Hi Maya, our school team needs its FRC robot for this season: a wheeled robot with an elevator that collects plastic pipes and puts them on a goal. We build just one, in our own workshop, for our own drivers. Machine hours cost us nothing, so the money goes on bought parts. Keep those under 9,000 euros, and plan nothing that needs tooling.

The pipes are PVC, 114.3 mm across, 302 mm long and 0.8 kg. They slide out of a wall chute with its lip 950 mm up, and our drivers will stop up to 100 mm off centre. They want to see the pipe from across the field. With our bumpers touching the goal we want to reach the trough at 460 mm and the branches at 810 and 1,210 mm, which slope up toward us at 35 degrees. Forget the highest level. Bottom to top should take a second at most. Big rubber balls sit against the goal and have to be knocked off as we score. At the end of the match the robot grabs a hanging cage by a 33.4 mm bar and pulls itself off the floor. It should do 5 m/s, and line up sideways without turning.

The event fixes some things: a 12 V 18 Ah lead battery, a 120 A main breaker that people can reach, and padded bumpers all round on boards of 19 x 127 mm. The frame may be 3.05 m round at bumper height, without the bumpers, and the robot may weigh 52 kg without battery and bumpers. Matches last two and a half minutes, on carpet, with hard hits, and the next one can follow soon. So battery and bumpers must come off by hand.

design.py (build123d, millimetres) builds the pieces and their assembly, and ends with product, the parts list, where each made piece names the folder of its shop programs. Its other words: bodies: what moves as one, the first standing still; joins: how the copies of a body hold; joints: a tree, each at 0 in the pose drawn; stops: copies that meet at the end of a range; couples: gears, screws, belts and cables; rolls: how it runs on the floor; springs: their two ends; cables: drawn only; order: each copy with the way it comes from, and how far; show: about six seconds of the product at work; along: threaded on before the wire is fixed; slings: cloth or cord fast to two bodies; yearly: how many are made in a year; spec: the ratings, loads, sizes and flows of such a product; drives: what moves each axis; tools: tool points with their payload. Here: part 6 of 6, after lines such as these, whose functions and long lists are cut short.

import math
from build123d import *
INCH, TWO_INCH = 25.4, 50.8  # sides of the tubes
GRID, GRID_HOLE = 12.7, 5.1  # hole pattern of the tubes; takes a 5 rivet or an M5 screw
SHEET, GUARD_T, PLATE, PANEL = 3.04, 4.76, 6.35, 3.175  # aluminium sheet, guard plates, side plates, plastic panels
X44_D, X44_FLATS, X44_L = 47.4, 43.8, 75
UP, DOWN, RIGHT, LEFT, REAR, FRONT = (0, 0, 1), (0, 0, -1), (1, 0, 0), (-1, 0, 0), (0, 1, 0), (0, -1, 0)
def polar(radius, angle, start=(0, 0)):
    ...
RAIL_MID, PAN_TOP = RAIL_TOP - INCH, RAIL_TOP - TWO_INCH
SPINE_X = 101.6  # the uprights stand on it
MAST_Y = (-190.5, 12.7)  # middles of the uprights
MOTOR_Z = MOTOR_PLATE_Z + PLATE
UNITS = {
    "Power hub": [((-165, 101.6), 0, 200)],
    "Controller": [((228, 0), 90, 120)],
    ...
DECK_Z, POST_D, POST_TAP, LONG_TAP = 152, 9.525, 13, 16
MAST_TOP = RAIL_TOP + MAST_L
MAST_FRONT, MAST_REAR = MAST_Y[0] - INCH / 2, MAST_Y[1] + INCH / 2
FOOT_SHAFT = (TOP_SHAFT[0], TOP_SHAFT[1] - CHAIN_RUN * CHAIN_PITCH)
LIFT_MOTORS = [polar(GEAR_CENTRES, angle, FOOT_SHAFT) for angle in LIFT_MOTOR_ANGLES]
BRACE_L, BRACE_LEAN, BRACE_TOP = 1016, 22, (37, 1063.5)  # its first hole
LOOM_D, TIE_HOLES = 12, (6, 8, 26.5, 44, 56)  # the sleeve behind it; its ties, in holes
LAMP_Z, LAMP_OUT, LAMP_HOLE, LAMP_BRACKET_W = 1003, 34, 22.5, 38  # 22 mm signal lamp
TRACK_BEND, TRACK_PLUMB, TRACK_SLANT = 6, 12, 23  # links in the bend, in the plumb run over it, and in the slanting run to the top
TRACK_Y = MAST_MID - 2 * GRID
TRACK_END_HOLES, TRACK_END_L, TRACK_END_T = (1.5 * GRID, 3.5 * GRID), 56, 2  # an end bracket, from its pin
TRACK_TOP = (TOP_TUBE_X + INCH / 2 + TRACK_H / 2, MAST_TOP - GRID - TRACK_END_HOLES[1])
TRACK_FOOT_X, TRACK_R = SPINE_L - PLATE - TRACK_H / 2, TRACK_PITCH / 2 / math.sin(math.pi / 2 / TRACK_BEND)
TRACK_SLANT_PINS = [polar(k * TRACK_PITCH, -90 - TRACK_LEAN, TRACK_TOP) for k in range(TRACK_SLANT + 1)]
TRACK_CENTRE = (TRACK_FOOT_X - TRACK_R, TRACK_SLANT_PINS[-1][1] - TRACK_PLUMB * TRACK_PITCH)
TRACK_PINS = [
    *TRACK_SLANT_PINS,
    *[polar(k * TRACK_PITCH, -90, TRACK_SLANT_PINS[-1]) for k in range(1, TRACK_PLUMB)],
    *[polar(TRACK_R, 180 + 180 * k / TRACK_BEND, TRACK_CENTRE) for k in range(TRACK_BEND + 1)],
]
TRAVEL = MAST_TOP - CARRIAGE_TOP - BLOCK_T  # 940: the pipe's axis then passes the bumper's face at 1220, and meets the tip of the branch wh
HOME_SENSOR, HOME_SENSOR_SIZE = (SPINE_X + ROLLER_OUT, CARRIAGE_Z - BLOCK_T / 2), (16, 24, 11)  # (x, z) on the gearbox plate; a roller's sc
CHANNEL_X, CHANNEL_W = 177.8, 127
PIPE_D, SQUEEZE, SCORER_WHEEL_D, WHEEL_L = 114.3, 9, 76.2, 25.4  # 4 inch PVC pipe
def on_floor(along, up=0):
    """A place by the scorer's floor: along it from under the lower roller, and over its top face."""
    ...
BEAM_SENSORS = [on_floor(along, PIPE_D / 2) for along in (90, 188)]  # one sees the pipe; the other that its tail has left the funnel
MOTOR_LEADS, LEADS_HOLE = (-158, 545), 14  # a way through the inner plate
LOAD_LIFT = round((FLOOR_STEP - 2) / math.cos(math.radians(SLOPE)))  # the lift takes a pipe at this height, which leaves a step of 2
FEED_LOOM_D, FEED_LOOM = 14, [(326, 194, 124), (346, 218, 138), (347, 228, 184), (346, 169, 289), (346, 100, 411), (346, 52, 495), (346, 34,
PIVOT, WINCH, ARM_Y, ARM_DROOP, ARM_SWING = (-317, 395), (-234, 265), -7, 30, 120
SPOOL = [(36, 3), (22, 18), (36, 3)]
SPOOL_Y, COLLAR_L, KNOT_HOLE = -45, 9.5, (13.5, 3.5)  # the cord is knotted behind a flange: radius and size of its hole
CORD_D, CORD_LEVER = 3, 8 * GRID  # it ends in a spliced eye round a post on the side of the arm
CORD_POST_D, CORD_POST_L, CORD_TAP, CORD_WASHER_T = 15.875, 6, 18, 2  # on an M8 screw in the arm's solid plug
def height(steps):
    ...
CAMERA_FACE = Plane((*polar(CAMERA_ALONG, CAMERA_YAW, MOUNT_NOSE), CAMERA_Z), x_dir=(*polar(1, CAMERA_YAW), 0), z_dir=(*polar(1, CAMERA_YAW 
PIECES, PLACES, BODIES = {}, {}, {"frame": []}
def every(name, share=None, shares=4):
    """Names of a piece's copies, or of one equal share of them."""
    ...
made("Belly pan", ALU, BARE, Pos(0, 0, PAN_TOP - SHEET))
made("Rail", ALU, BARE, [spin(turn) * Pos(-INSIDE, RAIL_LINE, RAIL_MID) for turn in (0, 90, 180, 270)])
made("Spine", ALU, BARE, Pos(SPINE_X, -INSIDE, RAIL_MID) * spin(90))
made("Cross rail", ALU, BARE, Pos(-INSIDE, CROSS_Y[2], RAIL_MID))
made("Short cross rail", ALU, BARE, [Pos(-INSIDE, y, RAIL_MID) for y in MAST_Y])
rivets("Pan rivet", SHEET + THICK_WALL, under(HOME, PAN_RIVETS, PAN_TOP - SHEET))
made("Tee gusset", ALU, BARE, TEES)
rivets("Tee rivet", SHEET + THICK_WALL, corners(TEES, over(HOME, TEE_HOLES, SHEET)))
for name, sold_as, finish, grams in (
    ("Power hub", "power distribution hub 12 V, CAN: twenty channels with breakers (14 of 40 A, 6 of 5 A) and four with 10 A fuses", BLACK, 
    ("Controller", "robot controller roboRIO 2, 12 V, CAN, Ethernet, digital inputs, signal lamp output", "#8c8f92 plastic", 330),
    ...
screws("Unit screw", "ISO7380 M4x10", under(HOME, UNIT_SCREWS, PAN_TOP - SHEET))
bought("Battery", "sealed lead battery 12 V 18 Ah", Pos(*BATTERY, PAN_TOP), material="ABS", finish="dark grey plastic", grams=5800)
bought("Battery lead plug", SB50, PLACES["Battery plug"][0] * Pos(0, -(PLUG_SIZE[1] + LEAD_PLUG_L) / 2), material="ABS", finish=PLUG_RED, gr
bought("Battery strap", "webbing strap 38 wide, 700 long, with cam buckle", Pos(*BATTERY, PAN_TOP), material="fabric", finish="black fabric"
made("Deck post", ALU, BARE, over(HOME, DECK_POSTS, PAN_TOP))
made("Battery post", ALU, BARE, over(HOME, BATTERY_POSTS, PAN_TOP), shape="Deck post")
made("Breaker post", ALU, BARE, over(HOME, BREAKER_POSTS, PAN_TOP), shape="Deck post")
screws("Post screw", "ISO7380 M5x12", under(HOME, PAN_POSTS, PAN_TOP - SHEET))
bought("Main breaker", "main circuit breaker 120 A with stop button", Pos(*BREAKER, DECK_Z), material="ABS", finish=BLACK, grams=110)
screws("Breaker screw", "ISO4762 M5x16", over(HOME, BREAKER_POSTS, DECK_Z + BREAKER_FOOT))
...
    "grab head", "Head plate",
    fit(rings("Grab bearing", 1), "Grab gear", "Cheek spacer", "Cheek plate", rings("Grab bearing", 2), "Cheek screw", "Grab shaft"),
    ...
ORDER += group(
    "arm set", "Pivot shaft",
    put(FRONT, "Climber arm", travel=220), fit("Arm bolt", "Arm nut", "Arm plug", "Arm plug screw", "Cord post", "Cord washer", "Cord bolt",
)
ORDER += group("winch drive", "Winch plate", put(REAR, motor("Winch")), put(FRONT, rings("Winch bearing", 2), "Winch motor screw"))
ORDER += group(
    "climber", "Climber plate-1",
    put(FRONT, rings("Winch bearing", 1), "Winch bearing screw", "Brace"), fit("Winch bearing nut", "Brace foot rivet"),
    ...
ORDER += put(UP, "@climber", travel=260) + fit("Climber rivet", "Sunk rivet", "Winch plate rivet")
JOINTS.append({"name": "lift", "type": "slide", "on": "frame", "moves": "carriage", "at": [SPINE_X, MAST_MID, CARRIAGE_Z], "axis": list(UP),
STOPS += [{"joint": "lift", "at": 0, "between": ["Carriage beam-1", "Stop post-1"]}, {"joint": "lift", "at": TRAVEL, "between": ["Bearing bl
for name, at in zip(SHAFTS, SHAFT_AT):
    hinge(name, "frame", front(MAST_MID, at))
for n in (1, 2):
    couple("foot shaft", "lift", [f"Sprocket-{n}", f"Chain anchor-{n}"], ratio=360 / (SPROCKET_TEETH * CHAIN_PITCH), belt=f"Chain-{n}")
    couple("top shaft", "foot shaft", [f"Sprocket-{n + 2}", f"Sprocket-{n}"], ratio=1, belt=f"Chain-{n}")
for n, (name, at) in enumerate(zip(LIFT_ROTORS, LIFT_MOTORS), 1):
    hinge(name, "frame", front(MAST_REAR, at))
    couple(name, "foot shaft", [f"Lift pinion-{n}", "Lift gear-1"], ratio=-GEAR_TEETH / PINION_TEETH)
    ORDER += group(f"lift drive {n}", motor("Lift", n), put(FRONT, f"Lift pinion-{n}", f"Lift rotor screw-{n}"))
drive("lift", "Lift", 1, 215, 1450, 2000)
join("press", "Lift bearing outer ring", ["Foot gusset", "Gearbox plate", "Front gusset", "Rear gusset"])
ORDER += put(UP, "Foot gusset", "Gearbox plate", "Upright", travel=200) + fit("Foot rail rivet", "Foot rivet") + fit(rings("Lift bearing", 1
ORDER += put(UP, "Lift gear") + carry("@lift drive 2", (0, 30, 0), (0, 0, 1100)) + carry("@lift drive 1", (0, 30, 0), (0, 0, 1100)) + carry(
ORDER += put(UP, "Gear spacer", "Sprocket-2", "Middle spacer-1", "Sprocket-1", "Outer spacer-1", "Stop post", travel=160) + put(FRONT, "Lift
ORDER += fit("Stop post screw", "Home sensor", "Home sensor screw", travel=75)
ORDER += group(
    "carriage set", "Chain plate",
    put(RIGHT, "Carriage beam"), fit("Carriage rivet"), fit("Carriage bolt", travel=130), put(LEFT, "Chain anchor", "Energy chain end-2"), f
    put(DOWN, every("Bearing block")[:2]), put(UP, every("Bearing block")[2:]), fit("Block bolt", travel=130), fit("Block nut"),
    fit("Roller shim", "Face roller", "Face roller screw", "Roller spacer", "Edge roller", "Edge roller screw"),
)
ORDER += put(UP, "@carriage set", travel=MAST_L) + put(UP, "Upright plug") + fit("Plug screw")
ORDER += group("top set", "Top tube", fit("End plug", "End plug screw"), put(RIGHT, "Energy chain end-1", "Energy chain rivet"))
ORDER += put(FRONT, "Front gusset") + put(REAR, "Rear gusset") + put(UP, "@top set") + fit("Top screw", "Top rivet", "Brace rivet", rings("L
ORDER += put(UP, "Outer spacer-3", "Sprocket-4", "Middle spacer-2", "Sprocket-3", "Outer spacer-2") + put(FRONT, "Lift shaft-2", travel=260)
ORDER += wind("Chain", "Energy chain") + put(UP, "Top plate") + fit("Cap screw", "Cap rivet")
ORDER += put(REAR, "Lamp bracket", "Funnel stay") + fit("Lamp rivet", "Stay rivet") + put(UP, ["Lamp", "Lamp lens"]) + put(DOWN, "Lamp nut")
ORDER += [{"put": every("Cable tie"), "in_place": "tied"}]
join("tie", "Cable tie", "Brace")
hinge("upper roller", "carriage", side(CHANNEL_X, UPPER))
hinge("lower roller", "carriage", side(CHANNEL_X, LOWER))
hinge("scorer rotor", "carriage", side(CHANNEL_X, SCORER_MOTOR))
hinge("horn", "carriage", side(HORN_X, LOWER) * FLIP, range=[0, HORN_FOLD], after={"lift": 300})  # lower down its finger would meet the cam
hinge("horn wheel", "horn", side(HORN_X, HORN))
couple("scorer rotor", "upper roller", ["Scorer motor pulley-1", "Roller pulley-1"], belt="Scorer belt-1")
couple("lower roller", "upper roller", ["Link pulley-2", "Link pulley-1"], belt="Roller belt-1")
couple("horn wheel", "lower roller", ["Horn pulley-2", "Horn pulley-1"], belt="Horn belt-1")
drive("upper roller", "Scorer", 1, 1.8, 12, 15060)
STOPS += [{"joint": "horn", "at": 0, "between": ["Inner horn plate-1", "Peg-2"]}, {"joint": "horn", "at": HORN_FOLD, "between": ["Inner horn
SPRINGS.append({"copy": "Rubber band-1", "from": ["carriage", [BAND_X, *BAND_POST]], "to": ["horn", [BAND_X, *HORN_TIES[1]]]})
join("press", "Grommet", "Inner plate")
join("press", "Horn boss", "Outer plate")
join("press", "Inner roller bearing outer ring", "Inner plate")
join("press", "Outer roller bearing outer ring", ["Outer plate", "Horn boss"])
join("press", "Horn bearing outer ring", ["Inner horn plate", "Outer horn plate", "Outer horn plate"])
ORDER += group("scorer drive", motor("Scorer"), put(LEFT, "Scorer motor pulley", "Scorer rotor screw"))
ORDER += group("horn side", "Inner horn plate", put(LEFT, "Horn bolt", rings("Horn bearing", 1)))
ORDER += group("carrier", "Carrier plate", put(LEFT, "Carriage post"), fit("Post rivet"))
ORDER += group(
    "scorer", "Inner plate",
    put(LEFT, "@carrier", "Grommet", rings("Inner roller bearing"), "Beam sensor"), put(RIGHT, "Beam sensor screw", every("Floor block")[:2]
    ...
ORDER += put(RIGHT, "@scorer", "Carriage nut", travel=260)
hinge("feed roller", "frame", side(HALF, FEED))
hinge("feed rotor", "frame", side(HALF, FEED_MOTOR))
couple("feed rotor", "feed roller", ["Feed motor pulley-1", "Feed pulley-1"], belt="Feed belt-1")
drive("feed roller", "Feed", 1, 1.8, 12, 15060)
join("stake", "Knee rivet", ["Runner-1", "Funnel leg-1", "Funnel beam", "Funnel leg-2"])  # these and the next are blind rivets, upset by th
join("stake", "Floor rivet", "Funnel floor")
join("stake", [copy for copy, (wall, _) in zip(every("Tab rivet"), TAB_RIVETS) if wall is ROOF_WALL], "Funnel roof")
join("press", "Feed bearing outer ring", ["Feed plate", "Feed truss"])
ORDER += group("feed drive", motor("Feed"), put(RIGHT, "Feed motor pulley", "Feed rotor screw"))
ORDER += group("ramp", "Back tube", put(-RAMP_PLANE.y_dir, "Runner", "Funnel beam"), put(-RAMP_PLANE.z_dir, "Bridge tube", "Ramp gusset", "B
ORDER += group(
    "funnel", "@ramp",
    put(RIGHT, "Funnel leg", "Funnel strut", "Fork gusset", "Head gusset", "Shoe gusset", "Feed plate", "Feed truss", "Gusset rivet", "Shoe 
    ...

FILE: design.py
ORDER += carry("@funnel", (0, 0, 80), (0, 500, 0)) + carry("Spine bolt", (68, 0, 0), (0, 0, 25), (0, 300, 0)) + fit("Shoe bolt", "Stay bolt") + fit("Stay nut", travel=12)
ORDER += carry(every("Shoe nut", 0, 2), (-12, 0, 0), (0, 0, 40), (0, 300, 0)) + carry(every("Shoe nut", 1, 2), (-11, 0, 0), (0, 0, -150))
ORDER += [{"put": every("Loom tie"), "in_place": "tied"}]

join("press", "Mount insert", "Camera mount")  # melted in with a hot iron
ORDER += group(
    "guard", "Camera mount",
    fit("Mount insert", "Camera", "Radio", "Camera screw"), put(LEFT, "Inner guard"), put(RIGHT, "Stop bar", "Outer guard"), fit("Guard screw"),
)
ORDER += carry("@guard", (0, 0, 55), (0, -300, 0)) + fit("Guard rivet", travel=60) + put(LEFT, "Guard cleat") + fit("Cleat rivet", "Cleat bolt", "Cleat nut", travel=30)

# Electrics and posts go on the pan when the rivets round them are set
ORDER += put(UP, "Controller", *every("Steering controller"), travel=65) + carry("Power hub", (0, 0, 60), (-500, 0, 0))
ORDER += fit("Unit screw", *named("Deck post", "Battery post", "Breaker post"), "Post screw") + put(UP, "Main breaker", "Breaker screw")

PACKERS = [named("Packer-1", "Packer-4", "Packer-5", "Packer pad"), named("Packer-2", "Packer-3", "Packer-6", "Packer-7")]
join("glue", "Packer", ["Side board-1", "Side board-2", "Side board-2", "End board"])
join("glue", "Packer pad", "Side board-1")
for k, (half, out) in enumerate((("right", RIGHT), ("left", LEFT))):
    side_of, ends_of = (lambda name: every(name, k, 2)), [(2 * k + 1, REAR if k == 0 else FRONT), (2 * k + 2, FRONT if k == 0 else REAR)]
    ORDER += group(
        f"{half} bumper", side_of("Side board"),
        put(UP, side_of("End board"), side_of("Corner angle"), travel=140), fit(side_of("Corner screw"), side_of("Tee nut")),
        put(out, side_of("Side foam")), *[put(way, f"End foam-{n}") for n, way in ends_of],
        wind(side_of("Side cloth"), side_of("End cloth")), put([-part for part in out], side_of("End patch")), fit(side_of("Staple")), *[put(-PLACE_OF[copy].y_axis.direction, copy, travel=20) for copy in PACKERS[k]],
    )
ORDER += put(UP, *every("Bumper bracket"), travel=30) + fit("Bracket rivet", travel=20) + put(RIGHT, "@right bumper", travel=500) + put(LEFT, "@left bumper", travel=500)
for copy in every("Thumb screw"):
    inward = PLACE_OF[copy].z_axis.direction
    ORDER += carry(copy, inward * 22, (0, 0, 45), inward * -200)
join("press", "Tee nut", [f"{name} board-{n}" for k in (1, 2) for name, n in (("Side", k), ("Side", k), ("End", 2 * k - 1), ("End", 2 * k))])
for name in ("Side", "End"):
    join("glue", f"{name} foam", f"{name} board")
join("sew", "End cloth", "Side cloth")
join("sew", "End patch", "End cloth")

ORDER += carry("Battery", (0, 0, DECK_Z - PAN_TOP + 2), (-500, 0, 0))  # changed between matches without a tool: up, and out over the left bumper
ORDER += [{"put": every("Battery strap"), "in_place": "tied"}]
join("tie", "Battery strap", "Battery")
for name, up, way in (("Front", 10, FRONT), ("Left", 10, LEFT), ("Rear", 45, REAR), ("Right", 10, RIGHT)):
    ORDER += carry(f"{name} deck", (0, 0, up), Vector(way) * 500)
ORDER += fit(*every("Deck screw"), "Deck thumb screw", travel=20)


# ---- Cables
RED_LEAD, BLACK_LEAD, YELLOW_LEAD, GREY_LEAD, BLUE_LEAD = "#b3201a plastic", "black rubber", "#d9a520 plastic", "#a9a7a0 plastic", "#23468f plastic"


def cable(d, finish, *stations, shift=(0, 0, 0)):
    """stations: points on the frame, or (body, point)."""
    held = [at if isinstance(at[0], str) else ("frame", at) for at in stations]
    points = [Vector(at) + Vector(shift) for _, at in held]
    steps = [(b - a).normalized() for a, b in zip(points, points[1:])]
    ways = [(a + b).normalized() for a, b in zip(steps[:1] + steps, steps + steps[-1:])]
    CABLES.append({"d": d, "finish": finish, "through": [[body, list(at), list(way)] for (body, _), at, way in zip(held, points, ways)]})


def leads(*stations, d=3.6, can=True):
    """Plus and minus, and the twisted CAN pair beside them."""
    cable(d, RED_LEAD, *stations, shift=(d / 3, d / 3, d / 4))
    cable(d, BLACK_LEAD, *stations, shift=(-d / 3, -d / 3, d / 4))
    if can:
        cable(2.4, YELLOW_LEAD, *stations, shift=(d / 2, -d / 2, 0))


def on(frame, *points):
    return [tuple((frame * Pos(*at)).position) for at in points]


def to_hub(channel):
    """Down onto one of the twenty channels; the first ten face the front."""
    return on(PLACE_OF["Power hub-1"] * Pos(-60 + 16 * (channel % 10), 0), *[(0, y if channel >= 10 else -y, z) for y, z in ((52, 60), (45, 32))])


def on_brace(hole, turn=0):
    """Behind it, or so many degrees round toward its underside."""
    behind, below = polar((INCH + LOOM_D) / 2 + 0.3 + 6 * math.sin(math.radians(2 * turn)), turn)
    x, z = polar(below, -BRACE_LEAN, polar(hole * GRID, -90 - BRACE_LEAN, BRACE_TOP))
    return x, MAST_Y[0] + behind, z


def to_fuse(channel):
    """Down onto one of the four fused channels at the hub's right end."""
    return on(PLACE_OF["Power hub-1"], *[(x, 12 * channel - 18, z) for x, z in ((108, 58), (103, 32))])


def past_battery(low, high):
    """From the hub's side to the front: round the winch plate, beside the battery and under its leads; high over the cross rails."""
    return [(-122, 46, high), (-104, 14, high), (-90, -16, high - 6), (-88, -84, low + 4), (-102, -135, low), (-109, -166, low + 2)]


def in_track(across):
    """Through the energy chain, so far from its middle; the bend goes with the carriage."""
    points = [(x, TRACK_Y + across, z) for x, z in ((TRACK_TOP[0], MAST_TOP), *TRACK_SLANT_PINS[::TRACK_SLANT // 2], TRACK_SLANT_PINS[-1])]
    return points + [("carriage", (x, TRACK_Y + across, z)) for x, z in (*TRACK_PINS[-TRACK_BEND - 2 :], (TRACK_FOOT_X, TRACK_CENTRE[1] + TRACK_END_L))]


PAST_MAST = [(166, -140, 104), (160, -90, 96), (160, 70, 96), (146, 118, 112), (100, 128, 115), (52, 128, 116), (-30, 112, 122)]  # under the carriage, and round the lift's motors
TRUNKS = [  # from each module to the hub, under the decks
    [(172, 186, 120), (110, 180, 122), (-30, 174, 124)],
    [(-163, 188, 122)],
    [(-174, -190, 116), (-136, -186, 112), *past_battery(106, 120)[::-1]],
    [(182, -168, 120), *PAST_MAST],
]
cable(7, RED_LEAD, (-135.5, -154, 121), (-122, -156, 141), (-92, -166, 126), (-68, -164, 84), (-63, -146, 64), (-63, -128, 62))
cable(7, BLACK_LEAD, (-288.5, -157, 121), (-284, -156, 138), (-256, -146, 144), (-200, -140, 143), (-125, -142, 143), (-80, -156, 134), (-52, -164, 90), (-47, -146, 64), (-47, -128, 62))
cable(7, RED_LEAD, (-47, -47, 62), (-47, -24, 70), (-47, -13, 104), (-46, 12, 128), (-40, 60, 136), (-30, 190, 138), (-14, 246, 142), (-9, 264, 176), (-9, 282.5, 187))
cable(7, RED_LEAD, (-64.5, 314, 187), (-84, 306, 184), (-90, 276, 150), (-100, 230, 138), (-130, 170, 138), (-200, 120, 138), (-252, 90, 122), (-262, 85.6, 90))
cable(7, BLACK_LEAD, (-63, -47, 62), (-63, -24, 70), (-64, -13, 104), (-70, 12, 128), (-110, 70, 140), (-200, 106, 130), (-252, 116, 120), (-262, 117.6, 90))
for module, trunk, ((x, y), _, _), channel, small in zip(MODULES, TRUNKS, UNITS["Steering controller"], (17, 12, 5, 8), (14, 10, 4, 7)):
    leads(*on(module, (-55.5, 6, 178), (-74, -14, 178), (-77, -60, 170), (-79, -84, 138)), *trunk, *to_hub(channel))
    leads((x, 0.94 * y, 77), (x, 0.82 * y, 116), *trunk, *to_hub(channel + 1))
    cable(7, BLACK_LEAD, *on(module, (-3, -53, 182), (-42, -73, 176), (-74, -84, 140)), (x, 0.83 * y, 108), (x, 0.9 * y, 77))
    leads(*on(module, (-7, -7, MOTOR_Z + 11), (-34, -34, 188), (-76, -80, 142)), *trunk, *to_hub(small), d=1.6)
for (x, z), channel in zip(LIFT_MOTORS, (19, 16)):
    leads((x + X44_D / 2, 96, z), (x + 44, 100, (z + FOOT_SHAFT[1]) / 2), (44, 122, 120), (0, 126, 118), *to_hub(channel))
leads((-210, 157, WINCH[1]), (-190, 146, 254), (-148, 76, 204), (-126, 32, 172), (-124, 31, 144), (-140, 50, 126), *to_hub(3))  # winch
leads((212, 58, 82), (186, 76, 106), *PAST_MAST[3:], *to_fuse(3), d=2.4)  # controller
leads((15, -76, 67), (4, -62, 80), (-26, -36, 98), (-36, -8, 122), (-50, 44, 124), *to_fuse(0), d=2)  # gyro
cable(3, BLACK_LEAD, (HOME_SENSOR[0] + HOME_SENSOR_SIZE[0] / 2, 20, HOME_SENSOR[1]), (162, 20, 122), (188, 20, 108), (202, 20, 82))
cable(4, BLACK_LEAD, (SPINE_X, MAST_REAR + LAMP_OUT, LAMP_Z - 22), (106, 48, 935), (110, 32, 870), (110, 30, 800), (110, 30, 740), (110, 30, 420), (110, 30, 360), (108, 34, 290), (102, 42, 235), (108, 48, 140), (140, 46, 120), (186, 34, 110), (202, 30, 82))
CAMERA_AT = Location(CAMERA_FACE)
cable(9, GREY_LEAD, *on(CAMERA_AT, (22, -24, 9), (22, -40, 11)))  # the boot of its plug
cable(5, GREY_LEAD, *on(CAMERA_AT, (22, -24, 9), (22, -46, 13)), (226, -256, 246), (246, -242, 266.5))
cable(5, GREY_LEAD, (256, -236, 266.5), (250, -218, 232), (240, -191, 165), (236, -160, 125), (230, 20, 116), (228, 56, 76))
leads(*on(CAMERA_AT, (40, 10, 9), (50, -4, 14)), (226, -240, 252), (222, -196, 165), *TRUNKS[3], *to_fuse(2), d=2, can=False)
leads((240, -232, 266.5), (236, -222, 236), (228, -194, 165), *TRUNKS[3], *to_fuse(1), d=2, can=False)
cable(FEED_LOOM_D, BLACK_LEAD, *FEED_LOOM)
leads(*to_hub(15)[::-1], *TRUNKS[0][::-1], *FEED_LOOM, (346, -2, 770), (326, 0, 808), (295, 5, 820), (272, 8, 838), (266, 20, 850), (266, 28, 834), (268, 24, 813))
LOOM_START, LOOM_HEAD, LOOM_END = (-160, 50, 136), (-36, -170, 1040), (146, -144, 516)
for channel, d in ((0, 3.6), (1, 3.6), (2, 1.6)):  # grab motor, scorer motor and beam sensors share a sleeve
    leads(*to_hub(channel)[::-1], LOOM_START, d=d)
cable(  # up the brace
    LOOM_D, BLACK_LEAD, LOOM_START, *past_battery(118, 138), (-138, -188, 118), (-190, -190, 115), (-262, -190, 116), (-298, -190, 134),
    *[on_brace(hole, turn) for hole, turn in ((75, 90), (74, 90), (72, 90), (65, 90), (63, 90), (60, 45))], *[on_brace(hole) for hole in (57, 55, 53, 26, 9, 7, 5)], LOOM_HEAD,
)
cable(22, "#1c2233 fabric", LOOM_HEAD, (-44, -164, 1110), (-40, -150, 1160), (-20, -130, 1186), (4, -117, 1182), (TRACK_TOP[0], TRACK_Y, MAST_TOP + 2))  # braided, over the top tube
for across, d, finish in ((-8, 3.6, RED_LEAD), (-3, 3.6, BLACK_LEAD), (2, 2.4, YELLOW_LEAD), (7, 3, BLUE_LEAD)):
    cable(d, finish, *in_track(across))
cable(LOOM_D, BLACK_LEAD, *[("carriage", at) for at in ((TRACK_FOOT_X, TRACK_Y, TRACK_CENTRE[1] + TRACK_END_L), (68, -108, 308), (104, -90, 330), (140, -89, 356), (146, -89, 410), (146, -116, 470), LOOM_END)])
leads(*[("carriage", at) for at in (LOOM_END, (153, -155, 539), (CHANNEL_X - PLATE - 3, *MOTOR_LEADS), (CHANNEL_X + 5, *MOTOR_LEADS), (204, -154, 553), (230, -151, 570), (254, -154, 583), (266, -159, 586))])
for y, z in BEAM_SENSORS:
    cable(3, BLUE_LEAD, *[("carriage", at) for at in ((146, -116, 470), (146, y - 6, z - 18), (CHANNEL_X - PLATE - 12, y, z))])
CLIMB_TIE = (-316, -38, 416)
cable(7, BLACK_LEAD, on_brace(60, 45), (-252, -160, 358), (-282, -128, 362), (-296, -84, 374), (-294, -50, 374), (-276, -42, 366))
for shift in (0, 6):
    cable(
        5, YELLOW_LEAD, (-276, -42, 366), (-286, -42, 388), CLIMB_TIE,
        *[("arm", at) for at in ((-322, -28, 446), (-306, -14, 466), (-268, -12, 458), *on(HEAD, (-2, 92, -44), (-10, 80, 12), (-38, 56, 68), (-71, 68, 92)))], shift=(0, shift, 0),
    )
cable(CORD_D, GREY_LEAD, ("winch", (WINCH[0] + CORD_R, SPOOL_Y + height(SPOOL) / 2, WINCH[1])), ("arm", on(CORD_POST, (0, -(CORD_POST_D + CORD_D) / 2, CORD_POST_L / 2))[0]))  # the winch's cord, braided HMPE, 9 kN
HAND_LOOP = [(-210, 2, 262), (-208, -2, 222), (-206, -2, 182), (-196, 2, 168), (-186, 6, 182), (-190, 8, 222), (-204, 10, 262)]

cable(4, GREY_LEAD, *[("arm", at) for at in (*on(HEAD, (15, -42, PLATE / 2)), *HAND_LOOP, *on(HEAD, (15, -42, PLATE / 2)))])  # a loop of cord in the head's tail, to pull the arm in by hand

product = {
    "name": "FRC competition robot with elevator",
    "yearly": 1,

    "pieces": PIECES,
    "bodies": BODIES,
    "joins": JOINS,
    "joints": JOINTS,
    "stops": STOPS,
    "couples": COUPLES,
    "springs": SPRINGS,
    "slings": [["Energy chain-1", "frame", "carriage"]],  # its links are pinned to a bracket on each, and fold as the carriage rises
    "drives": DRIVES,
    "rolls": {"along": list(FRONT), "wheels": [[wheel, tread] for wheel, tread in zip(WHEEL, every("Tread"))]},
    "tools": [{"on": "Scorer floor-1", "at": [CHANNEL_X + CHANNEL_W / 2, *on_floor(70, PIPE_D / 2)], "payload_kg": 0.8}],
    # One rail: 12 V from the 18 Ah battery, by 6 AWG through its plug and the 120 A main breaker, whose button cuts every drive, to the hub.
    # 40 A channels, 12 AWG with a CAN pair: four drive motors, two lift motors, feed, scorer, grab and winch motor, each with its own driver and
    # encoder built in; four steering controllers, each with a sleeve of three phases and Hall leads to its motor.
    # 5 A channels, 22 AWG with a CAN pair: each of the four absolute encoders; the two beam sensors together, by the blue lead. One is spare.
    # 10 A fused channels, 18 AWG: controller, radio, camera, gyro. From the controller: CAN, home sensor (5 V input), lamp (12 V output),
    # Ethernet to the radio and on to the camera.
    # The scorer's and the beam sensors' leads run in the long black sleeve and through the energy chain; the grab motor's branch off into the yellow ones.
    # In use the robot is stopped by radio: the drivers then short their motors, and the lift sinks slowly onto its buffer.
    # The winch's brake is mechanical, and there is no other brake or fan.
    # CAN is one chain from unit to unit with 120 ohms at each end, and is drawn as a pair beside each feed
    "cables": CABLES,
    "order": ORDER,
    "show": [
        {"move": {"lift": LOAD_LIFT}, "seconds": 0.2},  # brings the scorer in line with the funnel
        {"move": {"roll": 300, "feed roller": -720, "upper roller": -720}, "seconds": 1.2},  # drives up while a pipe is drawn in
        {"move": {fork: 72 for fork in FORK}, "seconds": 0.5},  # turns its wheels toward the goal
        {"move": {"lift": TRAVEL, **{fork: 0 for fork in FORK}}, "seconds": 1.2},
        {"move": {"upper roller": -1800, "horn": 50}, "seconds": 0.8},  # scores it, and the horn yields to a ball
        {"move": {"horn": 0}, "seconds": 0.3},
        {"move": {"lift": 0}, "seconds": 1},
        {"move": {"arm": ARM_SWING}, "seconds": 1},  # reaches for the cage
        {"move": {"grab wheel": -720, "latch": 90}, "seconds": 0.4},  # draws a bar in past the latch
        {"move": {"latch": 0}, "seconds": 0.1},
        {"move": {"arm": 0}, "seconds": 1},  # climbs
    ],
    "spec": {"grams": 56000, "volts": 12},
}
